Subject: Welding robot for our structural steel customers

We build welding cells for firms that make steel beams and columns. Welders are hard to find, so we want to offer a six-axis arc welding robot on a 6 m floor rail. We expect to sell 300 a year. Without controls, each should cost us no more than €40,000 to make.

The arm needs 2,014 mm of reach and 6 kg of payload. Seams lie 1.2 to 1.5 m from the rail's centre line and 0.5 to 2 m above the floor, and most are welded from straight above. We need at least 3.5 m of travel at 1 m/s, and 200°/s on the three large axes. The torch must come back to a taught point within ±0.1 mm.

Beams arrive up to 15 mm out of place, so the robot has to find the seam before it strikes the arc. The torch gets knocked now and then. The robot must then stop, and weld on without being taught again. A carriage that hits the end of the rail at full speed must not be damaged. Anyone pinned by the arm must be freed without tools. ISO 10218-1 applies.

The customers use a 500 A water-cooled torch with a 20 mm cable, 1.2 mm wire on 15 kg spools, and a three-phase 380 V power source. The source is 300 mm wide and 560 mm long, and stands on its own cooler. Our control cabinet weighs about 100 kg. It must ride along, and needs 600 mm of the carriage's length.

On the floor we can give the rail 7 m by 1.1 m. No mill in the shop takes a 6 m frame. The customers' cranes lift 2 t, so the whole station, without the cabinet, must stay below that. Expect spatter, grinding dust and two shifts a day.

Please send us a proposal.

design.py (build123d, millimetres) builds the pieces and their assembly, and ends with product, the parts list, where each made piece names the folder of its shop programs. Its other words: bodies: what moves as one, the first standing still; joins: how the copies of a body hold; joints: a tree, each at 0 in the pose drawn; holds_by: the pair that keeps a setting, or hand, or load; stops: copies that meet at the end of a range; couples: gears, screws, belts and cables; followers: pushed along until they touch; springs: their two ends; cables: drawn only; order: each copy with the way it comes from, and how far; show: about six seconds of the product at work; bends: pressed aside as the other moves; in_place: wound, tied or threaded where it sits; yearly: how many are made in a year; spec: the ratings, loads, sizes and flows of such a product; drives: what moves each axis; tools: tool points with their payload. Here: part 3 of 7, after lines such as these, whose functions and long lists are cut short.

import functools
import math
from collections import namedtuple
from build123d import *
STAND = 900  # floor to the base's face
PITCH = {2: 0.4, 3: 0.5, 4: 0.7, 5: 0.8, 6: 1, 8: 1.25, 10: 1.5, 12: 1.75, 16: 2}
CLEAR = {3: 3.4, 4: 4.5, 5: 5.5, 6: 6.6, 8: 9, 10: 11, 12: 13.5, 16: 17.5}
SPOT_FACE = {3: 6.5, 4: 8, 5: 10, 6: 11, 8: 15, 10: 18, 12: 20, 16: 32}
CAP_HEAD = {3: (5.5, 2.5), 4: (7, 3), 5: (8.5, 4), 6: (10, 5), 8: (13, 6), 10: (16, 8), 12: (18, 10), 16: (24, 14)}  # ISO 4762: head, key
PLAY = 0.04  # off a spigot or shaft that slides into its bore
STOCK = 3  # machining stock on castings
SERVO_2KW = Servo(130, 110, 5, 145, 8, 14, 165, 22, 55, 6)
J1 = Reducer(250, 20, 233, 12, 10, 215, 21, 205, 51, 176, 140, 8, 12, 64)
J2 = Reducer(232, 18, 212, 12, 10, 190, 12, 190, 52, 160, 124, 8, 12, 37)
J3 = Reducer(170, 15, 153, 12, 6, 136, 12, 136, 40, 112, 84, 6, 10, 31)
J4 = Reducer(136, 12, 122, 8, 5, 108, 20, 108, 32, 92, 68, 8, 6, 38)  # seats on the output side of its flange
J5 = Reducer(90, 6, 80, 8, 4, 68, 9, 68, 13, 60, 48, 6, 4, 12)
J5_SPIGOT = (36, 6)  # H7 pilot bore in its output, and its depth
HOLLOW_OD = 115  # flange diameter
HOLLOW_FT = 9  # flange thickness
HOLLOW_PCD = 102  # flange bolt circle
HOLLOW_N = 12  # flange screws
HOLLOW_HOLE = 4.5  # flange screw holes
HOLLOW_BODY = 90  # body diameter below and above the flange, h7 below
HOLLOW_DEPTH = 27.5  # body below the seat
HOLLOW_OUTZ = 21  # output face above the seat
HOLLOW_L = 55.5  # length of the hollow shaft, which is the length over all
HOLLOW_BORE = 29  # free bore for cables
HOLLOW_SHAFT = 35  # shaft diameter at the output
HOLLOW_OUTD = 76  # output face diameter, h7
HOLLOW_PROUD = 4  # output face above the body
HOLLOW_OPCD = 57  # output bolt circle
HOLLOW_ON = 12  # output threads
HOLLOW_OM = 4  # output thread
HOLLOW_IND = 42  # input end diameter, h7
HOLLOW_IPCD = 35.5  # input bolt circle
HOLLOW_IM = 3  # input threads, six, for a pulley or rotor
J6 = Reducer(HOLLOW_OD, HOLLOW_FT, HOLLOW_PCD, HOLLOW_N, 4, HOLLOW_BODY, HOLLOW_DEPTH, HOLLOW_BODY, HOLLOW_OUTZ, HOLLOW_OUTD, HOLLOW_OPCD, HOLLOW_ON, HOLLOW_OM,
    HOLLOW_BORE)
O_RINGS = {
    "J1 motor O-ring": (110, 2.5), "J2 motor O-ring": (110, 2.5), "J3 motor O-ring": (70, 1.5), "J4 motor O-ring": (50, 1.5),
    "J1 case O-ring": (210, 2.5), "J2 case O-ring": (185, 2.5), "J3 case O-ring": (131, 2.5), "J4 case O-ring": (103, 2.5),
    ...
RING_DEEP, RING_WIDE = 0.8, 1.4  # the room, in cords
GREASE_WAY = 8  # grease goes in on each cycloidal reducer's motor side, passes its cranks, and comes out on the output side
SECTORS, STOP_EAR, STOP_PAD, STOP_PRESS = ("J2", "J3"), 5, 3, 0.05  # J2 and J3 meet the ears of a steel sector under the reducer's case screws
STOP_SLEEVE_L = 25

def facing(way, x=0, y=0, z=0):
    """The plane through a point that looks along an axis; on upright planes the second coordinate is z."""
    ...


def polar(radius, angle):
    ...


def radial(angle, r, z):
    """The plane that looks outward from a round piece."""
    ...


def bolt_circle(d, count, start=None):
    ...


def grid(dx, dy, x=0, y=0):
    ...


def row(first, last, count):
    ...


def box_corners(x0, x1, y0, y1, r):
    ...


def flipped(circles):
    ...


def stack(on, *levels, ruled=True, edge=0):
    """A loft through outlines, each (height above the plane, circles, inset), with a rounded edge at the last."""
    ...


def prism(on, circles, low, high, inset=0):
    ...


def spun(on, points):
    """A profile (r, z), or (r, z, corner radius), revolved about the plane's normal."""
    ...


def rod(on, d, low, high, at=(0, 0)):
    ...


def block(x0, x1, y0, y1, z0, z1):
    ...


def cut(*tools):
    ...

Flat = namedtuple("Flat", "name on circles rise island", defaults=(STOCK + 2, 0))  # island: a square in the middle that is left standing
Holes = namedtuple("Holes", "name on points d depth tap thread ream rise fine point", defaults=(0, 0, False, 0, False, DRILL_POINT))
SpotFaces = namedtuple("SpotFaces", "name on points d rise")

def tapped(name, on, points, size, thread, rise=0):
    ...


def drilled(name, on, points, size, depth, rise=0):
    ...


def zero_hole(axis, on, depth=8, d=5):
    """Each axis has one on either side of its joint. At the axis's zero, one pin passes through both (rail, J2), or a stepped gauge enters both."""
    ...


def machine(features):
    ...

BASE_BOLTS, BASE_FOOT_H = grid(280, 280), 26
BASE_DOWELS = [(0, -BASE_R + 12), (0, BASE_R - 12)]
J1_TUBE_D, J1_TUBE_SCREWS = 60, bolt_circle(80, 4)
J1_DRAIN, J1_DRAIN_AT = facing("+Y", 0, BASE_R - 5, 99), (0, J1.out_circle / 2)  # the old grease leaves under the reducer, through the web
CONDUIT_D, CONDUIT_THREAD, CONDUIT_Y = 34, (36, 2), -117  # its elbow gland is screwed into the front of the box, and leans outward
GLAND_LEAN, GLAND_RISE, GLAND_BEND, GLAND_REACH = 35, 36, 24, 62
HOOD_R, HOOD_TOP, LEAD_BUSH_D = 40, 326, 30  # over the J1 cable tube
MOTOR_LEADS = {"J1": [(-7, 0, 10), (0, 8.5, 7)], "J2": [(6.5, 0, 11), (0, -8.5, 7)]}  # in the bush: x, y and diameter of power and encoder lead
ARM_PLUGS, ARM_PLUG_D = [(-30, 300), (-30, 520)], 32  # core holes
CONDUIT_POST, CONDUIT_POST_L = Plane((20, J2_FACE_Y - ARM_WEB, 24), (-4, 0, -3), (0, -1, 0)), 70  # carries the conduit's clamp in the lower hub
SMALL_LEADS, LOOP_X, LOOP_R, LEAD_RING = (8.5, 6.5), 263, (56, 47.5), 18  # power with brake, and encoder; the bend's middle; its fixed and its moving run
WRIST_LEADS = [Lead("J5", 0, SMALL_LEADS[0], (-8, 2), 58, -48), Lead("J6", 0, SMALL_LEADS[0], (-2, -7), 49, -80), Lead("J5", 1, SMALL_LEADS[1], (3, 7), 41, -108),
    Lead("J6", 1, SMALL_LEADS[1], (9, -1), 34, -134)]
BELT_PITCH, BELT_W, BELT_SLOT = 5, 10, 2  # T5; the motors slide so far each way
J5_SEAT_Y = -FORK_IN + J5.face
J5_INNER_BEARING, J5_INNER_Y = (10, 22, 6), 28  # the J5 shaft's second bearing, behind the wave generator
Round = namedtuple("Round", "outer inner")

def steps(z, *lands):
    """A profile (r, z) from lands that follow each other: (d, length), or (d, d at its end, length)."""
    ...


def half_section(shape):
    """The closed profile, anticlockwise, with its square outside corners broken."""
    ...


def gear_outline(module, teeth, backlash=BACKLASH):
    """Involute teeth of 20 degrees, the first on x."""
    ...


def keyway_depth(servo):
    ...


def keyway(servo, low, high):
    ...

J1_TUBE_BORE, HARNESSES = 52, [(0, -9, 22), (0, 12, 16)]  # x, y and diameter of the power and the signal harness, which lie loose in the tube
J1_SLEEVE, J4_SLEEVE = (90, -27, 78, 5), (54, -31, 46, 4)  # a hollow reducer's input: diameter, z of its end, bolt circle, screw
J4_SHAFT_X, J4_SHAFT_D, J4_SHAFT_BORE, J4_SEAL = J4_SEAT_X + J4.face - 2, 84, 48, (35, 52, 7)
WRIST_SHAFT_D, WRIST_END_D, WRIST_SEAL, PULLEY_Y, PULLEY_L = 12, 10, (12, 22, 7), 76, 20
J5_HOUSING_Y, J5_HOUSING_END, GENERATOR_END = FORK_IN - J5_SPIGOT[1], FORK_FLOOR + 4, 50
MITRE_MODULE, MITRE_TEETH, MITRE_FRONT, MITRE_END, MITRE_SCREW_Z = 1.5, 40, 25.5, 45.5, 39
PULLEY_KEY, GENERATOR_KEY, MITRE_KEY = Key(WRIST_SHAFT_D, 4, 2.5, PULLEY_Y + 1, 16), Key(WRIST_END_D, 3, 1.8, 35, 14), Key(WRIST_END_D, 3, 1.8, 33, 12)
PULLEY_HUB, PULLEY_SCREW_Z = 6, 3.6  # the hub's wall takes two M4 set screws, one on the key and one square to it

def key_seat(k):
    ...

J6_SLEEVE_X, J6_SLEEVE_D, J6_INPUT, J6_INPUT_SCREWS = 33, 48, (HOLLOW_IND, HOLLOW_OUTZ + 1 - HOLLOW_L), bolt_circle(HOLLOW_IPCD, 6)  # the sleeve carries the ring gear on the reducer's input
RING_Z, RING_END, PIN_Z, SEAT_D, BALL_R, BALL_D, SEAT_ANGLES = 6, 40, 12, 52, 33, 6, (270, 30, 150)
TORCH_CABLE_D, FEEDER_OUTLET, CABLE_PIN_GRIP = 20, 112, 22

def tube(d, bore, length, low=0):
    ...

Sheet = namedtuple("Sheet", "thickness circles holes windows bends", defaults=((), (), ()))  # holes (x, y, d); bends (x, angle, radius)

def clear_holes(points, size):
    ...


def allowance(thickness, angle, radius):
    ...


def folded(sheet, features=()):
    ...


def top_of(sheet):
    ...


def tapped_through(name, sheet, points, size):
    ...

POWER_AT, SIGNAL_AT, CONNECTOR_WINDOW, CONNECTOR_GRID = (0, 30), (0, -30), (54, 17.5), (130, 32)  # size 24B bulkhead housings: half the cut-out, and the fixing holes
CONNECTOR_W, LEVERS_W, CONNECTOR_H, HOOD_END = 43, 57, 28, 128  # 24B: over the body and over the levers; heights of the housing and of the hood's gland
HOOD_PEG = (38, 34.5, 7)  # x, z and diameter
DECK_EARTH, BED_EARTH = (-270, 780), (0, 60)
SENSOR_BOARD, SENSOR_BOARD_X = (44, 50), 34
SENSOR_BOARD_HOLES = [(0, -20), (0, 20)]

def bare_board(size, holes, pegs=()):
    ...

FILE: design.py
def make_laser_board():
    return bare_board(SENSOR_BOARD, SENSOR_BOARD_HOLES)


# ================================================================ rail, carriage and pedestal: the J1 axis is at x = y = 0
BED_L, BED_Y, GAUGE = 6000, 1000, 660
BEAM, FOOT_T = (120, 200, 8), 20
BEAM_OUT, BEAM_TOP = (GAUGE + BEAM[0]) / 2, FOOT_T + BEAM[1]
# Rails and rack lie in milled lanes, against their shoulders. No mill here takes the welded bed, so the strips are milled in three lengths.
# Both beams are tapped after welding, from one template. Each strip stands on jacking screws and floats 1.5 each way under its washers: the rack strips are set
# level and to a laser line, and the guide strips from them, by gauge bars clamped between the shoulders. Resin is then poured under them. Once it has cured,
# the screws are tightened to 22 N m, or 15 kN, under half of what the beam's thread bears
STRIP, STRIP_X, STRIP_L, RESIN_T, LANE_DEPTH, LANE_W = (130, 20), 315, 2000, 4, 3, 40
STRIPS_Y, STRIP_HOLE = row(-STRIP_L, STRIP_L, 3), 11
STRIP_SCREWS, STRIP_JACKS = [[(x, y) for x in (-40, 40) for y in ys] for ys in (row(-900, 900, 5), row(-840, 840, 4))]  # from the beam's middle
BED_JACKS = [(x, y + at) for at in STRIPS_Y for x, y in STRIP_JACKS]
STRIP_Z, GUIDE_W = BEAM_TOP + RESIN_T + STRIP[1] / 2, 28
GUIDE_Z = STRIP_Z + STRIP[1] / 2 - LANE_DEPTH
GUIDE_L, GUIDE_H, GUIDE_SCREWS, BLOCK_H, BLOCK_HOLES = 5960, 26, row(-2960, 2960, 75), 42, grid(72, 52)  # size 30 profile rail
FEET_Y = row(-2750, 2750, 6)
CROSS, CROSS_Z = (100, 60, 6), 62
TRAY_X, TRAY_W, TRAY_L, TRAY_Z = -120, 190, 1098, CROSS_Z + CROSS[1] / 2
TRAY_SCREWS, CHAIN_SCREWS = grid(160, TRAY_L - 48, 0, TRAY_L / 2), [(-30, TRAY_L - 24), (30, TRAY_L - 24)]
CHAIN = dict(width=130, height=40, radius=150, link=62, loop=-1130, tow=-320)  # 8 diameters of its thickest lead; it turns behind the carriage
RACK_MODULE, RACK_TEETH, RACK_H, PINION_TEETH = 3, 440, 29, 20
RACK_PITCH_X, RACK_SCREWS = -253, row(-2000, 2000, 17)
RACK_SCREW_X = RACK_PITCH_X - 16
DRIVE_XY = (RACK_PITCH_X + RACK_MODULE * PINION_TEETH / 2, 1470)
RACK_Y = DRIVE_XY[1] + 42 * math.pi * RACK_MODULE
GEARBOX_SCREWS, GEARBOX_L, COUPLING_SCREW_Z = grid(116, 116), 150, 20
DRIVE_SLOTS, MESH_SLOT = grid(184, 100), 3  # the drive plate slides toward the rack to set the pinion's backlash
DRIVE_SCREWS = [(x + DRIVE_XY[0], y + DRIVE_XY[1]) for x, y in DRIVE_SLOTS]
BLOCKS_Y, BLOCK_W, BLOCK_SEAT = (-280, 230, 1320), 90, 1  # four blocks stand round the pedestal's foot, all six in milled seats
DECK_Z, DECK_T, DECK_Y = GUIDE_Z + BLOCK_H - BLOCK_SEAT, 25, (-350, 1560)
DECK_TOP = DECK_Z + DECK_T
# With its cabinet the carriage weighs 850 kg. A pair of buffers, struck on their whole faces, takes its 425 J at full speed and 250 J of the drive's thrust
# in half of their length, at under 3 g; they are rated for 1,400 J
BUFFER, BUFFERS_X, STRIKER_T, STRIKER_R, STRIKER_SCREWS = (100, 100), (-250, 250), 15, 53, [(-56, DECK_T / 2), (56, DECK_T / 2)]
BUFFER_Z = DECK_Z + STRIKER_R - 3
STUB_L = 65  # stubs of the beams' section stand the end plates off, so that the buffers' stroke ends where the guides do
BED_END = BED_L / 2 + STUB_L
TRAVEL = (BED_Y - BED_END + BUFFER[1] + STRIKER_T - DECK_Y[0], BED_Y + BED_END - BUFFER[1] - STRIKER_T - DECK_Y[1])
# Before each buffer a flag on the guide strip opens the over-travel switch, and keeps it open through the buffer's stroke
LIMIT_AT, LIMIT_LEAD, LIMIT_GAP, FLAG_L, FLAG_T = (265, 1250), 30, 2.5, 120, 10
FLAGS_Y = (LIMIT_AT[1] + TRAVEL[0] + LIMIT_LEAD - FLAG_L / 2, LIMIT_AT[1] + TRAVEL[1] - LIMIT_LEAD + FLAG_L / 2)
FLAG_SCREWS, FLAG_GRIP = [(0, -40), (0, 40)], 4
GUARD_L, GUARD_LOW, GUARD_TOP, GUARD_LIP, GUARD_SCREWS = 1998, 170, 392, 48, row(-900, 900, 4)
GUARDS_Y = (-2000, 0, 2000)
PEDESTAL_D, PEDESTAL_WALL, PEDESTAL_T, PEDESTAL_PLATE, PEDESTAL_BOLTS = 325, 8, 22, box_corners(-250, 250, -265, 265, 6), grid(430, 460)
GUSSET_T, GUSSET_ANGLES = 10, [22.5 + 45 * k for k in range(8)]
WELDER_X, WELDER_Y, WELDER_W, COOLER_H, SOURCE_H = (-300, 226), 515, 300, 260, 460  # 28 outside the circle that the turret's box sweeps
COOLER_SCREWS = grid(400, WELDER_W + 26, -35, WELDER_Y)
STACK_PLATES = [facing(way, x, side * WELDER_W / 2, COOLER_H - 2) for way, side, x in (("-Y", -1, -220), ("+Y", 1, -220), ("+Y", 1, 180))]  # hold the power source on the cooler
STACK_SCREWS = [(0, -30), (0, 30)]
TOW, TOW_HOLES = (40, TRAY_Z + 2 + 2 * CHAIN["radius"] - DECK_TOP), [(-48, CHAIN["tow"]), (48, CHAIN["tow"])]
TOW_SCREWS = [(TRAY_X + x, y) for x, y in TOW_HOLES]
RAIL_ZERO, JACK_AT = (272, 60), (170, 22)  # a pin through the deck into the guide strip; each foot's levelling screw
SPOOL_AT, SPOOL_FACE, SPOOL_Z, SPOOL_FEET, SPOOL_SCREWS = (-295, 1030), 74, 250, [(25, -40), (25, 40)], [(-30, 0), (30, 0)]  # behind the cabinet
DECK_SCREWS = [(x + i * GAUGE / 2, y + j) for i in (-1, 1) for j in BLOCKS_Y for x, y in BLOCK_HOLES]

FOOT = Sheet(FOOT_T, box_corners(0, 205, -85, 85, 6), [(170, -28, 22)])
FOOT_CUTS = [tapped_through("levelling screw", FOOT, [JACK_AT], 16)]
FOOT_GUSSET = Sheet(GUSSET_T, [(10, 0, 0), (78, 0, 0), (78, 14, 0), (14, 130, 0), (0, 130, 0), (0, 14, 0)])
END_PLATE_TOP = BUFFER_Z + STRIKER_R
END_PLATE = Sheet(20, [*box_corners(-BEAM_OUT - 8, BEAM_OUT + 8, FOOT_T - 8, END_PLATE_TOP, 10)[:3], (205, END_PLATE_TOP - 10, 10), (185, TRAY_Z + 8, -10),
    (-185, TRAY_Z + 8, -10), (-205, END_PLATE_TOP - 10, 10), (2 - BEAM_OUT, END_PLATE_TOP - 10, 10)])  # notched for the chain's loop
STRIKER = Sheet(STRIKER_T, [(-58, DECK_T / 2, 18), (58, DECK_T / 2, 18), (0, BUFFER_Z - DECK_Z, STRIKER_R)])
STRIKER_CUTS = [drilled("screws", top_of(STRIKER), STRIKER_SCREWS, 12, STRIKER_T + 1)]
STRIKER_SEATS = [facing(way, x, y) for way, y in zip(("-Y", "+Y"), DECK_Y) for x in BUFFERS_X]
LIMIT_FLAG = Sheet(FLAG_T, box_corners(-12, 12, -FLAG_L / 2, FLAG_L / 2, 2))
LIMIT_FLAG_CUTS = [SpotFaces("screw seats", facing("+Z", z=FLAG_GRIP), FLAG_SCREWS, SPOT_FACE[6], FLAG_T - FLAG_GRIP),
    drilled("screws", facing("+Z", z=FLAG_GRIP), FLAG_SCREWS, 6, FLAG_GRIP + 0.5)]
END_PLATE_CUTS = [tapped_through("buffers", END_PLATE, [(x, BUFFER_Z) for x in BUFFERS_X], 12),
    tapped_through("earth screw", END_PLATE, [BED_EARTH], 6)]
STACK_PLATE = Sheet(3, box_corners(-15, 15, -45, 45, 4), clear_holes(STACK_SCREWS, 6))
GUARD_BEND = (GUARD_TOP - GUARD_LOW - 4 + allowance(2, 90, 2) / 2, 90, 2)
GUARD = Sheet(2, box_corners(0, GUARD_BEND[0] + GUARD_LIP, -GUARD_L / 2, GUARD_L / 2, 3), clear_holes([(20, y) for y in GUARD_SCREWS], 6), bends=[GUARD_BEND])
TRAY_BEND = TRAY_W / 2 - 4 + allowance(2, 90, 2) / 2
TRAY = Sheet(2, box_corners(-TRAY_W / 2, TRAY_BEND + 28, 0, TRAY_L, 3), clear_holes(TRAY_SCREWS + CHAIN_SCREWS, 6), bends=[(TRAY_BEND, 90, 2)])

DECK = Sheet(DECK_T, box_corners(-380, 380, *DECK_Y, 20), [(*DRIVE_XY, 120), (0, 0, 260)], [box_corners(-200, 200, 700, 1080, 40)])
DECK_SEATS = [Flat("block seat", facing("-Z", side * GAUGE / 2, y, BLOCK_SEAT), box_corners(x0, x1, -50, 50, 10), BLOCK_SEAT) for y in BLOCKS_Y
    for side, x0, x1 in ((-1, -BLOCK_W / 2 - 3, BLOCK_W / 2), (1, -BLOCK_W / 2 - 3, BLOCK_W / 2 + 3))]  # on the rack's side the blocks lie against a shoulder
DECK_CUTS = [drilled("block screws", top_of(DECK), DECK_SCREWS, 10, DECK_T), tapped_through("tow screws", DECK, TOW_SCREWS, 8),
    tapped_through("pedestal", DECK, PEDESTAL_BOLTS, 16), tapped_through("drive plate", DECK, DRIVE_SCREWS, 12), tapped_through("cooler", DECK, COOLER_SCREWS, 8),
    tapped_through("spool bracket", DECK, [(x + SPOOL_AT[0], y + SPOOL_AT[1]) for x, y in SPOOL_FEET], 10), tapped("earth screw", top_of(DECK), [DECK_EARTH], 6, 10),
    *[tapped("striker screws", on, STRIKER_SCREWS, 12, 24) for on in STRIKER_SEATS], Holes("limit switch", top_of(DECK), [LIMIT_AT], 11, DECK_T + 4, 12, DECK_T + 2, fine=True),
    zero_hole("rail", facing("+Z", *RAIL_ZERO, DECK_T), DECK_T + 1, 8)]
DRIVE_PLATE = Sheet(12, box_corners(-115, 115, -75, 75, 10), [(0, 0, 110.4)],
    [[(x - MESH_SLOT, y, CLEAR[12] / 2), (x + MESH_SLOT, y, CLEAR[12] / 2)] for x, y in DRIVE_SLOTS])
DRIVE_PLATE_CUTS = [tapped_through("gearbox", DRIVE_PLATE, GEARBOX_SCREWS, 10)]
SPOOL_BEND = (SPOOL_FACE - 10 + allowance(6, 90, 10) / 2, 90, 10)
SPOOL_AXIS = SPOOL_BEND[0] + allowance(6, 90, 10) / 2 + SPOOL_Z - 16  # on the flat
SPOOL_BRACKET = Sheet(6, box_corners(0, SPOOL_AXIS + 40, -60, 60, 8), clear_holes(SPOOL_FEET + [(SPOOL_AXIS, y) for y, _ in SPOOL_SCREWS], 10), bends=[SPOOL_BEND])
# The pedestal is welded and stress relieved; then its foot is faced, and standing on that, its top is faced and reamed in one set-up; the threads follow, in a jig on the dowels.
# It is clamped through its bores. The lands that this leaves round them stand free in the deck's hole and in the hollow base
PEDESTAL_BORES, PEDESTAL_LAND, PEDESTAL_FACE = (150, 120), 8, facing("+Z", z=PEDESTAL_T)
PEDESTAL_FOOT, PEDESTAL_TOP = [Sheet(PEDESTAL_T + STOCK, PEDESTAL_PLATE, [(0, 0, bore)]) for bore in PEDESTAL_BORES]
PEDESTAL_SEATS = [Flat("face", PEDESTAL_FACE, PEDESTAL_PLATE, STOCK, bore + 2 * PEDESTAL_LAND) for bore in PEDESTAL_BORES]
PEDESTAL_FOOT_CUTS, PEDESTAL_TOP_CUTS = [PEDESTAL_SEATS[0]], [PEDESTAL_SEATS[1], Holes("dowels", PEDESTAL_FACE, BASE_DOWELS, 12, 14, ream=True)]
PEDESTAL_FOOT_JIG = [Holes("bolt holes", PEDESTAL_FACE, PEDESTAL_BOLTS, 18, PEDESTAL_T + 1)]
PEDESTAL_TOP_JIG = [tapped("base bolts", PEDESTAL_FACE, BASE_BOLTS, 16, PEDESTAL_T + 4)]
PEDESTAL_GUSSET = Sheet(GUSSET_T, [(10, 0, 0), (84, 0, 0), (84, 14, 0), (14, 165, 0), (0, 165, 0), (0, 10, 0)])
PEDESTAL_L = STAND - DECK_TOP - 2 * PEDESTAL_T
BEAM_CUTS = [tapped("guard screws", facing("+X", BEAM[0] / 2, 0, GUARD_LOW + 20 - FOOT_T - BEAM[1] / 2), [(y + at, 0) for at in GUARDS_Y for y in GUARD_SCREWS],
    6, BEAM[2] + 2), tapped("strip screws", facing("+Z", z=BEAM[1] / 2), [(x, y + at) for at in STRIPS_Y for x, y in STRIP_SCREWS], 8, BEAM[2] + 2.5)]
STRIP_TOP, LANE_FLOOR = facing("+Z", z=STRIP[1] / 2), facing("+Z", z=STRIP[1] / 2 - LANE_DEPTH)
GUIDE_EDGE, RACK_EDGE = (GAUGE - GUIDE_W) / 2 - STRIP_X, RACK_PITCH_X + RACK_MODULE - RACK_H + STRIP_X


def lane(name, x):
    return Flat(name, LANE_FLOOR, box_corners(x, x + LANE_W, -STRIP_L / 2 - 12, STRIP_L / 2 + 12, 10), LANE_DEPTH)


def strip_holes(side):
    """For the screws into the beam, the jacking screws, and the rail's."""
    x = side * (GAUGE / 2 - STRIP_X)
    return [Holes("strip screws", STRIP_TOP, [(x + dx, y) for dx, y in STRIP_SCREWS], STRIP_HOLE, STRIP[1] + 1),
        tapped("jacking screws", STRIP_TOP, [(x + dx, y) for dx, y in STRIP_JACKS], 8, STRIP[1] + 2.5),
        tapped("guide screws", LANE_FLOOR, [(x, y) for y in GUIDE_SCREWS if abs(y) < STRIP_L / 2], 8, STRIP[1])]


STRIP_LANES, RACK_STRIP_LANES = [lane("rail lane", GUIDE_EDGE)], [lane("rail lane", -GUIDE_EDGE - LANE_W), lane("rack lane", RACK_EDGE)]
STRIP_CUTS = [*strip_holes(1),
    tapped("flag screws", STRIP_TOP, [(LIMIT_AT[0] - STRIP_X, y + flag - BED_Y - at) for flag, at in zip(FLAGS_Y, STRIPS_Y[::2]) for _, y in FLAG_SCREWS], 6, 10)]
STRIP_ZEROS = [zero_hole("rail", STRIP_TOP.shift_origin((RAIL_ZERO[0] - STRIP_X, RAIL_ZERO[1] - BED_Y, STRIP[1] / 2)), 14, 8)]
RACK_STRIP_CUTS = [*strip_holes(-1), tapped("rack screws", LANE_FLOOR,
    [(RACK_SCREW_X + STRIP_X, y + RACK_Y - BED_Y) for y in RACK_SCREWS if abs(y + RACK_Y - BED_Y) < STRIP_L / 2], 8, STRIP[1])]
CROSS_CUTS = [tapped("tray and chain screws", facing("+Z", z=CROSS[1] / 2),
    [(TRAY_X + x, y) for x in (-80, 80) for y in (-25, 25)] + [(TRAY_X + x, -25) for x, _ in CHAIN_SCREWS], 6, CROSS[2] + 2)]
TOW_CUTS = [drilled("screws", facing("+Z", z=TOW[1] / 2), [(x, 0) for x, _ in TOW_HOLES], 8, TOW[1] + 1)]


def sawn(way, size, length, features, corner=0):
    """A length of flat bar (width, height) or box section (width, height, wall), centred on the origin."""
    with BuildPart() as piece:
        with BuildSketch(facing(way)):
            RectangleRounded(*size[:2], corner) if corner else Rectangle(*size[:2])
            if len(size) == 3:
                RectangleRounded(size[0] - 2 * size[2], size[1] - 2 * size[2], corner - size[2], mode=Mode.SUBTRACT)
        extrude(amount=length / 2, both=True)
        machine(features)
    return piece.part


def make_beam():
    return sawn("+Y", BEAM, BED_L, BEAM_CUTS, 2 * BEAM[2])


def make_buffer_stub():
    return sawn("+Y", BEAM, STUB_L, [], 2 * BEAM[2])


def make_guide_strip():
    return sawn("+Y", STRIP, STRIP_L, STRIP_LANES + STRIP_CUTS + STRIP_ZEROS)


def make_rack_strip():
    return sawn("+Y", STRIP, STRIP_L, RACK_STRIP_LANES + RACK_STRIP_CUTS)


def make_cross_member():
    return sawn("+X", CROSS, GAUGE - BEAM[0], CROSS_CUTS, 2 * CROSS[2])


def make_tow_bracket():
    return sawn("+X", TOW, CHAIN["width"], TOW_CUTS)


def make_stack_plate():
    return folded(STACK_PLATE)


def make_foot():
    return folded(FOOT, FOOT_CUTS)


def make_foot_gusset():
    return folded(FOOT_GUSSET)


def make_end_plate():
    return folded(END_PLATE, END_PLATE_CUTS)


def make_guard():
    return folded(GUARD)


def make_chain_tray():
    return folded(TRAY)


def make_deck():
    return folded(DECK, DECK_SEATS + DECK_CUTS)


def make_striker():
    return folded(STRIKER, STRIKER_CUTS)


def make_limit_flag():
    return folded(LIMIT_FLAG, LIMIT_FLAG_CUTS)


def make_drive_plate():
    return folded(DRIVE_PLATE, DRIVE_PLATE_CUTS)


def make_spool_bracket():
    return folded(SPOOL_BRACKET)


def make_pedestal_foot():
    return folded(PEDESTAL_FOOT, PEDESTAL_FOOT_CUTS + PEDESTAL_FOOT_JIG)


def make_pedestal_top():
    return folded(PEDESTAL_TOP, PEDESTAL_TOP_CUTS + PEDESTAL_TOP_JIG)


def make_pedestal_gusset():
    return folded(PEDESTAL_GUSSET)


def make_pedestal_tube():
    return tube(PEDESTAL_D, PEDESTAL_D - 2 * PEDESTAL_WALL, PEDESTAL_L)


# ================================================================ bought parts, to their outside sizes
def hexagon(across, low, high, on=Plane.XY):
    return on * Solid.extrude(Face(Wire.make_polygon([(*polar(across / math.sqrt(3), 60 * k), low) for k in range(6)])), (0, 0, high - low))


def bought(solids, *gaps):
    with BuildPart() as piece:
        add(solids)
        for gap in gaps:
            cut(*gap) if isinstance(gap, list) else cut(gap)
    return piece.part


def drum(*lands, z=0, bore=0):
    outer = steps(z, *lands)
    return spun(Plane.XY, half_section(Round(outer, [(bore / 2, z), (bore / 2, outer[-1][1])] if bore else None)))


def pins(d, low, high, points):
    return [rod(Plane.XY, d, low, high, p) for p in points]


def female(size, points, start, end, pitch=None):
    return [{"male": False, "d": size, "pitch": pitch or PITCH[size], "from": (*p, start), "to": (*p, end)} for p in points]


def male(size, start, end, pitch=None):
    return [{**female(size, [(0, 0)], start, end, pitch)[0], "male": True}]


@functools.cache
def make_screw(standard, d, length):
    r, tip, (head, key) = d / 2, 0.6 * PITCH[d], CAP_HEAD[d]
    shank = [(0, -length), (r - tip, -length), (r, tip - length), (r, 0)]
    if standard == "ISO4026":
        return bought(spun(Plane.XY, [*shank, (0, 0)]), hexagon(d / 2, -min(d / 2, length / 2), 0))
    if standard == "ISO4017":
        return bought([spun(Plane.XY, [*shank, (0, 0)]), hexagon(head, 0, 0.625 * d)])
    if standard == "ISO7380":
        return bought(spun(Plane.XY, [*shank, (0.9 * d, 0), (0.9 * d, 0.1 * d), (0.75 * d, 0.35 * d), (0.42 * d, 0.55 * d), (0, 0.55 * d)]),
            hexagon(0.62 * d, 0.2 * d, d))
    return bought(spun(Plane.XY, [*shank, (head / 2, 0), (head / 2, 0.9 * d), (head / 2 - 0.1 * d, d), (0, d)]), hexagon(key, 0.45 * d, d))


def make_lock_nut():
    return bought(hexagon(24, 0, 8), rod(Plane.XY, 16, 0, 8))


def make_ball():
    return bought(Solid.make_sphere(BALL_D / 2))


def make_dowel(d, length):
    return bought(drum((d, length)))


def make_diamond_dowel(d, press, shank, head, relief):
    """Its shank is pressed in; its head is relieved along y, the line to the other dowel."""
    tip, out = d / 2 - relief, d / 2 + relief
    flanks = [(out, tip - 0.6 * out, 0), (out, out, 0), (-out, out, 0), (-out, tip - 0.6 * out, 0), (0, tip, 0)]
    return bought(drum((d + press, shank), (d, head)), [prism(Plane.XY.rotated((0, 0, a)), flanks, shank, shank + head) for a in (0, 180)])


def make_o_ring(bore, cord):
    return bought(Solid.make_torus((bore + cord) / 2, cord / 2))


def face_groove(name, z):
    bore, cord = O_RINGS[name]
    return tube(bore + 2 * RING_WIDE * cord, bore, cord, z - RING_DEEP * cord)


def round_groove(d, way, z, cord=2.5):
    """For an O-ring in a bore (way +1) or on a pilot (way -1)."""
    return tube(d + (1 + way) * RING_DEEP * cord, d - (1 - way) * RING_DEEP * cord, RING_WIDE * cord, z - RING_WIDE * cord / 2)


def make_ring(size, outer):
    bore, outside, width = size
    race = bore + 0.32 * (outside - bore)
    return tube(outside, race + 0.6, width) if outer else tube(race, bore, width)


def make_seal(size):
    bore, outside, width = size
    return bought(spun(Plane.XY, [(bore / 2 + 1, 0), (outside / 2, 0), (outside / 2, width), (outside / 2 - 1.5, width), (outside / 2 - 1.5, 1.5),
        (bore / 2 + 2.5, 1.5), (bore / 2 + 2.5, width - 2), (bore / 2, width - 2)]))


# Grease nipple, from its data sheet
NIPPLE_D = 8  # thread, major diameter
NIPPLE_DEEP = 5.5  # length of the thread
NIPPLE_AF = 9  # hexagon, across flats
NIPPLE_BODY = 3  # height of the hexagon
NIPPLE_ANGLE = 0  # the head's lean from the thread's axis
NIPPLE_Z = 3  # height at which the head's axis leaves the thread's
NIPPLE_OUT = 0  # along the head's axis to its foot
NIPPLE_HEAD = 6.5  # diameter of the head's bead, which the coupler grips


def make_nipple_nipple():
    lean = math.radians(NIPPLE_ANGLE)
    along = (math.sin(lean), 0, math.cos(lean))
    with BuildPart() as nipple:
        Cylinder(NIPPLE_D / 2, NIPPLE_DEEP, align=(Align.CENTER, Align.CENTER, Align.MAX))
        chamfer(nipple.edges().group_by(Axis.Z)[0], 0.6)
        with BuildSketch():
            RegularPolygon(NIPPLE_AF / 2, 6, major_radius=False, rotation=30)  # a flat faces +x
        extrude(amount=NIPPLE_BODY)
        with BuildSketch(Plane(origin=(0, 0, NIPPLE_Z), x_dir=(along[2], 0, -along[0]), z_dir=(0, -1, 0))):  # half the head
            f = NIPPLE_OUT
            Polygon((0, 0), (3, 0), (3, f), (2.45, f + 1.4), (2.45, f + 2.8), (NIPPLE_HEAD / 2, f + 3.8), (NIPPLE_HEAD / 2, f + 4.9), (1.6, f + 7.5),
                (0, f + 7.5), align=None)
        revolve(axis=Axis((0, 0, NIPPLE_Z), along))
        with Locations(Plane(origin=(0, 0, NIPPLE_Z), x_dir=(along[2], 0, -along[0]), z_dir=along).offset(NIPPLE_OUT + 7.5)):
            Cylinder(1, 1, mode=Mode.SUBTRACT)
            with Locations((0, 0, -0.9)):
                Sphere(0.9)  # the ball that closes it
        with Locations((0, 0, -NIPPLE_DEEP)):
            Cylinder(1.25, NIPPLE_DEEP + NIPPLE_Z, align=(Align.CENTER, Align.CENTER, Align.MIN), mode=Mode.SUBTRACT)
    return nipple.part


def make_drain_plug(d=8, head=12, length=7):
    return bought(drum((d, length), (head, 4), z=-length), hexagon(d / 2, 0, 4))


def make_stop_sleeve(stop):
    return tube(stop.pin + 2 * STOP_PAD, stop.pin - 0.4, STOP_SLEEVE_L, stop.free - STOP_SLEEVE_L - 1)


def make_key(k):
    """In its shaft's coordinates."""
    return bought(prism(key_seat(k).on, key_seat(k).circles, 0, k.key))


def clip_centre(d):
    """Where the bundle lies, from the screw."""
    return -d / 2 - 10, 0, d / 2 + 5


def make_clip(d):
    x, _, z = clip_centre(d)
    loop = facing("-Y", x, 0, z)
    return bought([rod(loop, d + 5.6, -7.5, 7.5), block(x + 2, -8, -7, 7, 2, 4), block(-10, 7.5, -7, 7, 0, 2)], rod(loop, d, -8, 8), rod(Plane.XY, 6.4, 0, 2))


def make_earth_lug():
    return bought([prism(Plane.XY, [(0, 0, 6), (14, 0, 2.5)], 0, 1), rod(facing("+X", z=3.5), 6.7, 13, 26.5)], rod(Plane.XY, 6.4, 0, 1),
        rod(facing("+X", z=3.5), 4.5, 20, 27))


def servo_plugs(s):
    """Where the power and brake plug, and the encoder plug, open: on the motor's +y side."""
    return [(0, s.square * 0.62 if s.square > 60 else s.square / 2 + 0.5, -s.length * share) for share in (0.55, 0.88)]


@functools.cache
def make_servo_case(s):
    """Flange face on z = 0, shaft toward +z; behind the windings lie the brake, then the encoder under its round cap."""
    half, cap = s.square / 2, 0.76 * s.length
    screws = bolt_circle(s.circle, 4)
    parts = [prism(Plane.XY, box_corners(-half, half, -half, half, s.square / 10), -cap, 0), drum((s.pilot - PLAY, s.spigot)),
        drum((0.86 * s.square, 0.97 * s.square, 6), (0.97 * s.square, s.length - cap - 6), z=-s.length),
        *[rod(facing("+Y", z=z), s.square / 5, 0, y) for _, y, z in servo_plugs(s)]]
    return bought(parts, [rod(Plane.XY, s.shaft + 0.6, -0.9 * s.length, s.spigot), rod(Plane.XY, 0.5 * s.square + 1, -0.56 * s.length, -s.flange),
        rod(Plane.XY, 0.6 * s.square + 1, -0.7 * s.length - 0.1, -0.66 * s.length + 0.1)], pins(CLEAR[s.screw], -s.flange, 0, screws),
        [prism(Plane.XY, box_corners(x - r, x + r, y - r, y + r, CAP_HEAD[s.screw][0] / 2 + 1), -s.length, -s.flange)
                                                              for r in [CAP_HEAD[s.screw][0] / 2 + 9]
                                                                  for x, y in grid(s.circle / math.sqrt(2) + 16, s.circle / math.sqrt(2) + 16)])


def key_top(s):
    return keyway_depth(s) - 0.3


@functools.cache
def make_servo_rotor(s):
    """Shaft with its key toward +x, magnets and brake disc."""
    parts = [drum((s.shaft - PLAY / 2, 0.9 * s.length - 1 + s.reach), z=1 - 0.9 * s.length), rod(Plane.XY, 0.5 * s.square, 1 - 0.56 * s.length, -s.flange - 1),
        rod(Plane.XY, 0.6 * s.square, -0.7 * s.length, -0.66 * s.length)]
    return bought(parts + [block(0, key_top(s), 0.01 - s.key / 2, s.key / 2 - 0.01, s.spigot + 4, s.reach - 3)],
        *[rod(Plane.XY, 6, s.reach - 16, s.reach)] * (s.square > 60))


def flange_z(unit):
    return -unit.thick if unit is J4 else 0


def input_bearing(unit, play=0):
    """The bearing on a hollow reducer's input, or the room for it."""
    d, low, high = {J1: (100, -6, 4), J4: (59, -10, -3)}[unit]
    return rod(Plane.XY, d + 2 * play, low - play, high + play)


def case_ring_z(unit):
    return {J4: 7, J5: -4, J6: -4}.get(unit, -6)


def output_ring_z(unit):
    return unit.face - {J1: 6, J4: 2, J5: 3}.get(unit, 0)


def make_reducer_case(unit):
    """The pin ring or circular spline, with the outer race of the main bearing."""
    front, start = unit.face - (6 if unit.face > 30 else 4), flange_z(unit)
    shell = drum((unit.pilot - PLAY, unit.back + start), (unit.flange, unit.thick), (unit.body - PLAY, front - start - unit.thick), z=-unit.back,
        bore=unit.output + 0.6 if unit.face > 30 else unit.bore + 9)
    return bought(shell, round_groove(unit.pilot, -1, case_ring_z(unit), 2.5 if unit.face > 30 else 1.5),
        pins(CLEAR[unit.screw], start, start + unit.thick, bolt_circle(unit.circle, unit.count)),
        *[rod(Plane.XY, unit.output + 0.6, 1.5, front)] * (unit.face < 30))


def output_depth(unit):
    return 1.6 * unit.out_screw + 2


# The grease's way past the cranks is drawn as plain holes: diameter and places
CRANK_WAYS = {J1: (GREASE_WAY, [(0, -J1_DRAIN_AT[1])]), J2: (GREASE_WAY, bolt_circle(64, 3)), J3: (5, bolt_circle(40, 3)), J4: (5, [(33, 0)])}


def make_reducer_output(unit):
    """The carrier with its cranks and discs, or the flexspline on its crossed rollers."""
    start, points = -unit.back if unit.face > 30 else 2, bolt_circle(unit.out_circle, unit.out_count)
    disc = drum((unit.output - PLAY, unit.face - start), z=start, bore=J1_TUBE_D + 0.2 if unit is J1 else unit.bore + 9 * (unit.face < 30))
    groove = [face_groove(f"{axis} output O-ring", output_ring_z(unit)) for axis, other in (("J2", J2), ("J3", J3), ("J4", J4)) if other is unit]
    if unit in CRANK_WAYS:
        groove.append(pins(CRANK_WAYS[unit][0], start, unit.face, CRANK_WAYS[unit][1]))
    if unit in (J2, J3):
        groove.append(rod(Plane.XY, O_RINGS[f"J{2 + (unit is J3)} output O-ring"][0] - 3, unit.face - 1.5, unit.face))
    if unit is J1:
        groove.append(Pos(*CRANK_WAYS[J1][1][0]) * face_groove("J1 drain O-ring", J1.face))
    if unit is J4:
        return bought(disc, *groove, rod(Plane.XY, J4_SLEEVE[0] + 1, start, 0), input_bearing(J4, 0.1), rod(Plane.XY, J4_SHAFT_D, unit.face - 2, unit.face),
            pins(CLEAR[6], start, unit.face, points), pins(SPOT_FACE[6], start, start + 7, points))
    if unit is J5:
        groove = [rod(Plane.XY, J5_SPIGOT[0], unit.face - J5_SPIGOT[1], unit.face), round_groove(J5_SPIGOT[0], 1, output_ring_z(J5), 1.5)]
    hollow = [rod(Plane.XY, J1_SLEEVE[0] + 1, start, 10), input_bearing(J1, 0.1), rod(Plane.XY, J1.bore, start, J1.face - 12),
        round_groove(J1_TUBE_D, 1, output_ring_z(J1))]
    return bought(disc, *groove, pins(unit.out_screw, unit.face - output_depth(unit), unit.face, points), *hollow * (unit is J1))


def make_centre_sleeve(unit, sleeve, end):
    d, start, circle, screw = sleeve
    return bought([drum((d - PLAY, end - start), z=start), input_bearing(unit)], rod(Plane.XY, unit.bore, start, end),
        pins(screw, start, start + 13, bolt_circle(circle, 6)))


def input_gear_end(servo):
    return servo.reach + 8


def make_input_gear(unit, servo):
    """In the motor's coordinates: it sits on the keyed shaft, drawn home by a screw."""
    return bought(drum((unit.bore - 1, input_gear_end(servo) - servo.spigot - 3), z=servo.spigot + 3, bore=CLEAR[6]),
        rod(Plane.XY, servo.shaft, 0, servo.reach), keyway(servo, 0, servo.reach - 2))


def make_j5_generator():
    """Its keyed H7 bore slips on the shaft; its hub lies between the inner bearing and the shaft's shoulder."""
    start, end = J5_INNER_Y + 0.1 + J5_SEAT_Y, GENERATOR_END + J5_SEAT_Y
    return bought(drum((WRIST_SHAFT_D + 3, -7 - start), (J5.bore + 8, end + 7), z=start),
        rod(Plane.XY, WRIST_END_D, start, end), keyway(GENERATOR_KEY, start, end))


# J6 reducer, from its data sheet
def make_hollow_housing():
    up = (Align.CENTER, Align.CENTER, Align.MIN)
    with BuildPart() as case:
        with Locations((0, 0, -HOLLOW_DEPTH)):
            Cylinder(HOLLOW_BODY / 2, HOLLOW_DEPTH + HOLLOW_OUTZ - HOLLOW_PROUD, align=up)
        chamfer(case.edges().filter_by(GeomType.CIRCLE), 0.8)
        Cylinder(HOLLOW_OD / 2, HOLLOW_FT, align=up)
        with Locations((0, 0, HOLLOW_FT)):
            with PolarLocations(HOLLOW_PCD / 2, HOLLOW_N):
                Hole(HOLLOW_HOLE / 2, HOLLOW_FT)
        with BuildSketch(Plane.XY.offset(0.2 * HOLLOW_DEPTH - HOLLOW_DEPTH)):  # joint of the input cover
            Circle(HOLLOW_BODY / 2 + 1)
            Circle(HOLLOW_BODY / 2 - 0.4, mode=Mode.SUBTRACT)
        extrude(amount=0.5, mode=Mode.SUBTRACT)
        with Locations((0, 0, -HOLLOW_DEPTH)):
            with PolarLocations(0.43 * HOLLOW_BODY, 6, start_angle=30):  # sunk screws of the cover
                Cylinder(0.035 * HOLLOW_BODY, 4, mode=Mode.SUBTRACT)
        with Locations((0, 0, 2)):  # the output turns in here, on its rollers
            Cylinder(HOLLOW_OUTD / 2 + 0.45, HOLLOW_OUTZ, align=up, mode=Mode.SUBTRACT)
        Hole(HOLLOW_SHAFT / 2 + 0.45)
        cut(round_groove(HOLLOW_BODY, -1, case_ring_z(J6), 1.5))
    return case.part


def make_hollow_output():
    with BuildPart() as disc:
        with Locations((0, 0, 2.3)):
            Cylinder(HOLLOW_OUTD / 2, HOLLOW_OUTZ - 2.3, align=(Align.CENTER, Align.CENTER, Align.MIN))
        chamfer(disc.edges().filter_by(GeomType.CIRCLE), 0.5)
        with Locations((0, 0, HOLLOW_OUTZ)):
            with PolarLocations(HOLLOW_OPCD / 2, HOLLOW_ON):
                Hole(HOLLOW_OM / 2, 1.5 * HOLLOW_OM)
            Cylinder(HOLLOW_SHAFT / 2 + 2.5, 2, mode=Mode.SUBTRACT)  # seat of the shaft's seal
        Hole(HOLLOW_SHAFT / 2 + 0.45)
    return disc.part


def make_hollow_input_shaft():
    low, up = HOLLOW_OUTZ + 1 - HOLLOW_L, (Align.CENTER, Align.CENTER, Align.MIN)
    with BuildPart() as shaft:
        with Locations((0, 0, low)):
            Cylinder(HOLLOW_SHAFT / 2, HOLLOW_L, align=up)
            Cylinder(HOLLOW_IND / 2, -HOLLOW_DEPTH - 0.4 - low, align=up)
        with Locations((0, 0, low)):
            with PolarLocations(HOLLOW_IPCD / 2, 6):
                Cylinder(HOLLOW_IM / 2, 9, mode=Mode.SUBTRACT)
        Hole(HOLLOW_BORE / 2)
        chamfer(shaft.faces().sort_by(Axis.Z)[-1].edges(), 0.5)
    return shaft.part


def make_mitre_gear(hub, bore, seat):  # the spiral teeth are drawn straight
    """Apex at the origin, hub toward +z, a tooth on x; seat is the bore in the hub."""
    r, points = MITRE_MODULE * MITRE_TEETH / 2, []
    flank = [(27.4, 3.35), (30, 2.1), (32.2, 0.9)]  # in the plane z = r: radius, half a tooth in degrees
    for k in range(MITRE_TEETH):
        points += [polar(radius, 360 * k / MITRE_TEETH + side * half) for side in (-1, 1) for radius, half in flank[::-side]]
    teeth = Solid.make_loft([Wire.make_polygon([(x * s, y * s, r * s) for x, y in points]) for s in (0.7, 1.1)], True)
    rim = spun(Plane.XY, [(0, MITRE_FRONT), (21.5, MITRE_FRONT), (25, 22), (32, 28), (28, 32), (0, 32)])
    return bought([*(teeth & rim).solids(), drum((hub, MITRE_END - 31), z=31)],
        rod(Plane.XY, bore, 0, 50), rod(Plane.XY, seat, J6_SLEEVE_X, 50), rod(radial(0, 0, MITRE_SCREW_Z), 4, 0, hub),
        *[keyway(MITRE_KEY, 0, 50)] * (bore == MITRE_KEY.shaft))


def pulley_r(teeth):
    return teeth * BELT_PITCH / math.tau


def make_pulley(teeth, keyed, flanged=False):
    """T5; its hub's end on z = 0, its keyway toward +x. Only a motor's pulley has flanges, so the belt slides on to the other from the side."""
    tip = pulley_r(teeth) - 0.45
    rim = [polar(radius, 360 * k / teeth + math.degrees(along / tip)) for k in range(teeth)
        for along, radius in ((-1.6, tip), (-0.9, tip - 1.3), (0.9, tip - 1.3), (1.6, tip))]
    flanges = [rod(Plane.XY, 2 * tip + 5, z, z + 1) for z in (6, PULLEY_L - 1)] if flanged else []
    return bought([drum((keyed.shaft + 2 * PULLEY_HUB, 7.5)), Solid.extrude(Face(Wire.make_polygon([(*p, 7) for p in rim])), (0, 0, PULLEY_L - 7)), *flanges],
        rod(Plane.XY, keyed.shaft, 0, PULLEY_L), keyway(keyed, 0, PULLEY_L), [rod(radial(a, 3, PULLEY_SCREW_Z), 4, 0, 13) for a in (0, 90)])


def make_belt(span, first, second):  # round a pulley at the origin and one at x = span; its teeth are left undrawn
    circles = [(0, 0, pulley_r(first)), (span, 0, pulley_r(second))]
    return bought(prism(Plane.XY, circles, -BELT_W / 2, BELT_W / 2, -0.6), prism(Plane.XY, circles, -BELT_W, BELT_W, 0.43))


def guide_section(length, play):
    w, n, h = GUIDE_W / 2 + play, 10.25 + play, GUIDE_H
    half = [(w, -play), (w, 0.45 * h), (n, 0.58 * h), (n, 0.68 * h), (w, 0.8 * h), (w, h + play)]
    return prism(facing("-Y"), [(x, z, 0) for x, z in half + [(-x, z) for x, z in half[::-1]]], -length / 2, length / 2)


def make_strip_resin():
    half = BEAM[0] / 2 - 1.5 * BEAM[2]
    return bought(block(-half, half, -1.5 * STRIP_L, 1.5 * STRIP_L, 0, RESIN_T), pins(CLEAR[8], 0, RESIN_T, BEAM_CUTS[1].points + BED_JACKS))


def make_guide_rail():
    points = [(0, y) for y in GUIDE_SCREWS]
    return bought(guide_section(GUIDE_L, 0), pins(CLEAR[8], 0, GUIDE_H, points), pins(14, GUIDE_H - 12, GUIDE_H, points))


def make_guide_block():
    return bought([block(-BLOCK_W / 2, BLOCK_W / 2, -35, 35, BLOCK_H - 16, BLOCK_H), block(-29, 29, -48.7, 48.7, 6, BLOCK_H - 2)], guide_section(100, 0.15),
        pins(10, BLOCK_H - 17, BLOCK_H, BLOCK_HOLES))


def make_rack():
    """Pitch line on x = 0, teeth toward +x, a gap at y = 0."""
    pitch, m, slope = math.pi * RACK_MODULE, RACK_MODULE, math.tan(math.radians(20))
    gap = [(m, -pitch / 4 - m * slope), (-1.25 * m, 1.25 * m * slope - pitch / 4), (-1.25 * m, pitch / 4 - 1.25 * m * slope), (m, pitch / 4 + m * slope)]
    end, points = (RACK_TEETH + 1) * pitch / 2, [(RACK_SCREW_X - RACK_PITCH_X, y) for y in RACK_SCREWS]
    edge = [(m - RACK_H, -end), (m, -end), *[(x, y + k * pitch) for k in range(-RACK_TEETH // 2, RACK_TEETH // 2 + 1) for x, y in gap], (m, end),
        (m - RACK_H, end)]
    return bought(Solid.extrude(Face(Wire.make_polygon(edge)), (0, 0, RACK_H)),
        pins(CLEAR[8], 0, RACK_H, points) + pins(SPOT_FACE[8], RACK_H - 9, RACK_H, points))


def make_rack_pinion():
    return bought(Solid.extrude(Face(gear_outline(RACK_MODULE, PINION_TEETH)), (0, 0, RACK_H - 2)), rod(Plane.XY, 32, 0, RACK_H),
        block(0, 19.3, -5, 5, 0, RACK_H))


def make_gearbox_case():
    """Its flange on z = 0, the output below, the motor above."""
    return bought([prism(Plane.XY, box_corners(-70, 70, -70, 70, 10), 0, 14), drum((110, 12), (120, GEARBOX_L), z=-12),
        prism(Plane.XY.rotated((0, 0, 45)), box_corners(-65, 65, -65, 65, 12), GEARBOX_L - 24, GEARBOX_L)], rod(Plane.XY, 41, -12, GEARBOX_L),
        rod(Plane.XY, 80.2, 9.9, 80.1), rod(Plane.XY, SERVO_2KW.pilot, GEARBOX_L - 6, GEARBOX_L), pins(CLEAR[10], 0, 14, GEARBOX_SCREWS),
        pins(8, GEARBOX_L - 20, GEARBOX_L, bolt_circle(SERVO_2KW.circle, 4, 0)))


PINION_Z, PINION_WASHER = GUIDE_Z + 2 - DECK_TOP - DRIVE_PLATE.thickness, (37, 13, 3)  # ISO 7093


def make_gearbox_output():
    low = PINION_Z
    return bought([drum((31.98, RACK_H - 2.5), (40, GEARBOX_L - 63 - low - RACK_H + 2), z=low + 0.5), rod(Plane.XY, 80, 10, 80),
        block(0, 19, -4.99, 4.99, low + 2, low + RACK_H - 4)], rod(Plane.XY, 20.6, GEARBOX_L - 83, GEARBOX_L), rod(Plane.XY, 12, low, low + 22))


def make_gearbox_input():
    return bought(drum((40, 54), (20, 20), z=8), rod(Plane.XY, SERVO_2KW.shaft, 0, SERVO_2KW.reach + 1), keyway(SERVO_2KW, 0, SERVO_2KW.reach - 2),
        rod(radial(0, 0, COUPLING_SCREW_Z), 5, 0, 21))


def make_limit_switch():
    return bought(drum((12, 65)))


def make_limit_switch_nut():
    return bought(hexagon(17, 0, 4), rod(Plane.XY, 12, 0, 4))


def make_buffer():
    return bought([drum((12, 16), z=-16), drum(BUFFER)])

CHAIN_END, CHAIN_TOP, CHAIN_FLOOR = BED_Y + FEET_Y[-1] + 5, 2 * CHAIN["radius"] + CHAIN["height"], 4


@functools.cache
def chain_links():
    w, h, r, link, loop, tow = CHAIN.values()
    side, run, end = facing("+X", z=r + h / 2), [(loop, 0, r), (BED_L, 0, r)], tow + TOW[0] / 2
    band = prism(side, run, -w / 2, w / 2, -h / 2).cut(prism(side, run, -w, w, h / 2), block(-w, w, end, 2 * BED_L, r, CHAIN_TOP + 1),
        block(-w, w, CHAIN_END, 2 * BED_L, -1, CHAIN_TOP + 1))
    room = prism(side, run, 9 - w / 2, w / 2 - 9, CHAIN_FLOOR - h / 2).cut(prism(side, run, -w, w, h / 2 - CHAIN_FLOOR))
    gaps = [block(9 - w / 2, w / 2 - 9, y, y + link * 0.4, 5, CHAIN_TOP if y < end - 80 else h) for y in range(loop + 10, round(CHAIN_END) - 100, link)]
    ends = [block(9 - w / 2, w / 2 - 9, CHAIN_END - 60, CHAIN_END, 5, h), block(9 - w / 2, w / 2 - 9, end - 50, end, 2 * r + 5, CHAIN_TOP)]
    joints = [(side * w / 2, y) for side in (-1, 1) for y in range(loop + 10 + link, round(CHAIN_END) - 40, link)]
    seams = [block(x - 1, x + 1, y, y + 2, 0, h) for x, y in joints] + [rod(facing("+X", x), 12, -1, 1, (y + h / 2, h / 2)) for x, y in joints]  # side plates and their pivots
    return bought(band.solids(), room, gaps + ends, seams)


def make_drag_chain():
    return bought(chain_links(), block(-100, 100, -BED_L, BED_L, CHAIN["height"], CHAIN_TOP + 1),
        pins(CLEAR[6], 0, 5, [(x, CHAIN_END - 30) for x, _ in CHAIN_SCREWS]))


def make_drag_chain_loop():
    return bought(chain_links(), block(-100, 100, -BED_L, BED_L, -1, CHAIN["height"] + 0.5), pins(CLEAR[8], 2 * CHAIN["radius"], CHAIN_TOP, TOW_HOLES))


SPOOL_OUTLET = (120, 150, 60)


def make_spool_holder():
    """The hub's flange on z = 0; the wire leaves the cover toward +x."""
    return bought([drum((100, 6), (340, 95), (340, 310, 14)), rod(facing("+X", 0, *SPOOL_OUTLET[1:]), 22, 40, SPOOL_OUTLET[0])], pins(10, 0, 18, SPOOL_SCREWS))


def make_grommet(d, bore, length):
    return bought(drum((d + 0.6, length), z=-length, bore=bore))


def make_lead_bush():
    return bought(drum((LEAD_BUSH_D + 0.6, 16), z=-10), [rod(Plane.XY, d, -10, 6, (x, y)) for leads in MOTOR_LEADS.values() for x, y, d in leads])


def make_harness_bush():
    """A smooth bell mouth at each end of the J1 tube; it grips nothing."""
    r = J1_TUBE_BORE / 2
    return bought(spun(Plane.XY, [(r - 1.5, -14), (r + 0.04, -14), (r + 0.04, 0), (r + 3, 0), (r + 3, 4, 1), (r - 2.5, 4, 4), (r - 2.5, -10)]))


def make_wrist_lead_bush():
    return bought(drum((LEAD_BUSH_D + 0.6, 14), z=-10), [rod(Plane.XY, lead.d, -10, 4, lead.entry) for lead in WRIST_LEADS])


def make_j4_lead_bush():
    """It grips the four leads; the torch cable passes freely through its middle."""
    return bought(drum((J4_SHAFT_BORE + 0.6, 16), bore=TORCH_CABLE_D + 4), [rod(Plane.XY, lead.d, 0, 16, polar(LEAD_RING, lead.angle)) for lead in WRIST_LEADS])


def hood_pegs():
    x, z, d = HOOD_PEG
    return [rod(facing("-Y"), d, -LEVERS_W / 2, LEVERS_W / 2, (side * x, z)) for side in (-1, 1)]


def make_connector():
    """Bulkhead housing with its insert, and both levers as they stand when latched."""
    (w, h), half, side = CONNECTOR_WINDOW, CONNECTOR_GRID[0] / 2 + 5, CONNECTOR_W / 2
    arm = [(40, 13, 7), (half + 3, 40, 3), (half + 3, 46, 3), (*HOOD_PEG[:2], 6.5)]
    levers = [prism(facing(way), shape, side - 1, LEVERS_W / 2) for way in ("-Y", "+Y") for shape in (arm, flipped(arm))]
    grips = [block(x - 2, x + 2, -side, side, 38, 48) for x in (-half - 3, half + 3)]
    return bought([prism(Plane.XY, box_corners(-half, half, -side, side, 3), 0, 4), prism(Plane.XY, box_corners(-w - 4, w + 4, -side, side, 6), 0, CONNECTOR_H),
        prism(Plane.XY, box_corners(-w, w, -h, h, 3), -16, 0, 0.5), *levers, *grips], prism(Plane.XY, box_corners(-w, w, -h, h, 3), 14, CONNECTOR_H),
        block(-half, half, -side - 0.3, side + 0.3, CONNECTOR_H, 60), hood_pegs(), pins(CLEAR[4], 0, 4, grid(*CONNECTOR_GRID)))


def make_connector_hood():
    """With its insert, the four pegs for the levers, and its cable gland."""
    (w, h), side, top = CONNECTOR_WINDOW, CONNECTOR_W / 2, HOOD_END - 24
    return bought([stack(Plane.XY, (CONNECTOR_H, box_corners(-w - 4, w + 4, -side, side, 6), 0), (top, box_corners(8 - w, w - 8, -side, side, 6), 0), edge=3),
        prism(Plane.XY, box_corners(-w, w, -h, h, 3), 14.5, CONNECTOR_H, 0.2), *hood_pegs(), hexagon(36, top, top + 6), drum((36, 12), (36, 28, 6), z=top + 6)])


# Brake release button, from its data sheet; it is screwed into the wall without its nut
PUSH_BARREL = 16  # barrel thread, major diameter
PUSH_HEAD = 18  # head diameter
PUSH_HEAD_H = 2  # head height
PUSH_BUTTON = 12  # button diameter
PUSH_RAISE = 0.3  # how far the button stands above the head
PUSH_TRAVEL = 2.5  # button travel
PUSH_THREAD_L = 15  # threaded length behind the panel's front
PUSH_DEPTH = 26  # depth behind the panel's front, without the tabs
PUSH_TABS = [[-4.0, 0], [0, 0], [4.0, 0]]  # tabs' places, x and y
PUSH_TAB_L = 7  # tab length
PUSH_RING = []  # diameter of the light ring, on lit sizes


def make_push_body():
    with BuildPart() as body:
        with Locations((0, 0, PUSH_HEAD_H / 2)):
            Cylinder(PUSH_HEAD / 2, PUSH_HEAD_H)
        chamfer(body.edges().sort_by(Axis.Z)[-1], 0.8)
        with Locations((0, 0, -PUSH_THREAD_L / 2)):
            Cylinder(PUSH_BARREL / 2, PUSH_THREAD_L)
        with Locations((0, 0, -PUSH_DEPTH / 2)):
            Cylinder(PUSH_BARREL / 2 - 1, PUSH_DEPTH)  # plastic switch block
        with Locations(*[(x, y, -PUSH_DEPTH - PUSH_TAB_L / 2) for x, y in PUSH_TABS]):
            Box(0.5, 2.2 if PUSH_BARREL < 14 else 2.8, PUSH_TAB_L)
        with Locations(*[Location((x, y, -PUSH_DEPTH - PUSH_TAB_L + 2), (0, 90, 0)) for x, y in PUSH_TABS]):
            Cylinder(0.6, 1, mode=Mode.SUBTRACT)
        for ring in PUSH_RING:  # light ring round the button
            with Locations((0, 0, PUSH_HEAD_H)):
                Cylinder(ring / 2, 0.5, mode=Mode.SUBTRACT)
        with Locations((0, 0, PUSH_HEAD_H - 2.6 - PUSH_TRAVEL)):
            Cylinder(PUSH_BUTTON / 2 + 0.1, 9, align=(Align.CENTER, Align.CENTER, Align.MIN), mode=Mode.SUBTRACT)
    return body.part


def make_push_button():
    with BuildPart() as button:
        with Locations((0, 0, PUSH_HEAD_H - 2.5)):
            Cylinder(PUSH_BUTTON / 2, 2.5 + PUSH_RAISE, align=(Align.CENTER, Align.CENTER, Align.MIN))
        fillet(button.edges().sort_by(Axis.Z)[-1], 0.25)
    return button.part


BUTTON_GUARD = (30, 25, 8, 1)  # round the button to hold down: outside, inside, height, floor


def make_button_guard():
    """Its floor is held under the button's head."""
    outside, inside, height, floor = BUTTON_GUARD
    return bought(rod(Plane.XY, outside, 0, height), rod(Plane.XY, inside, floor, height), rod(Plane.XY, PUSH_BARREL + 0.2, 0, floor))


def make_laser_lamp():
    return bought([drum((8, 12), (5, 5), z=-12), hexagon(10, 0, 2)])


def make_plug():
    return bought(drum((ARM_PLUG_D + 0.6, 7), (40, 2), z=-7), rod(Plane.XY, ARM_PLUG_D - 4, -7, 0))


def make_gland():
    return bought([drum((20, 10), z=-10), hexagon(27, 0, 6), drum((30, 14), (30, 20, 6), z=6)], rod(Plane.XY, 12, -10, 26))


def round_knee(d, start, end):
    """A round section through the conduit's gland, from z = start to x = end."""
    with BuildPart() as run:
        with BuildLine(Plane.XZ) as path:
            FilletPolyline((0, start), (0, GLAND_RISE), (end, GLAND_RISE), radius=GLAND_BEND)
        with BuildSketch(Plane.XY.offset(start)):
            Circle(d / 2)
        sweep(path=path.wire())
    return run.part


def make_conduit_gland():
    """The conduit comes in from +x."""
    outlet = facing("+X", z=GLAND_RISE)
    return bought([drum((CONDUIT_THREAD[0], 13), z=-12), hexagon(41, 0, 7), round_knee(38, 3, GLAND_BEND + 4),
        outlet * drum((40, 8), (45, GLAND_REACH - GLAND_BEND - 10), z=GLAND_BEND + 2)], round_knee(30, -13, GLAND_BEND + 10), rod(outlet, CONDUIT_D, GLAND_BEND + 8, GLAND_REACH))


def make_conduit_post():
    return bought([drum((6, 10), z=-10), hexagon(13, 0, CONDUIT_POST_L)], rod(Plane.XY, 6, CONDUIT_POST_L - 12, CONDUIT_POST_L))
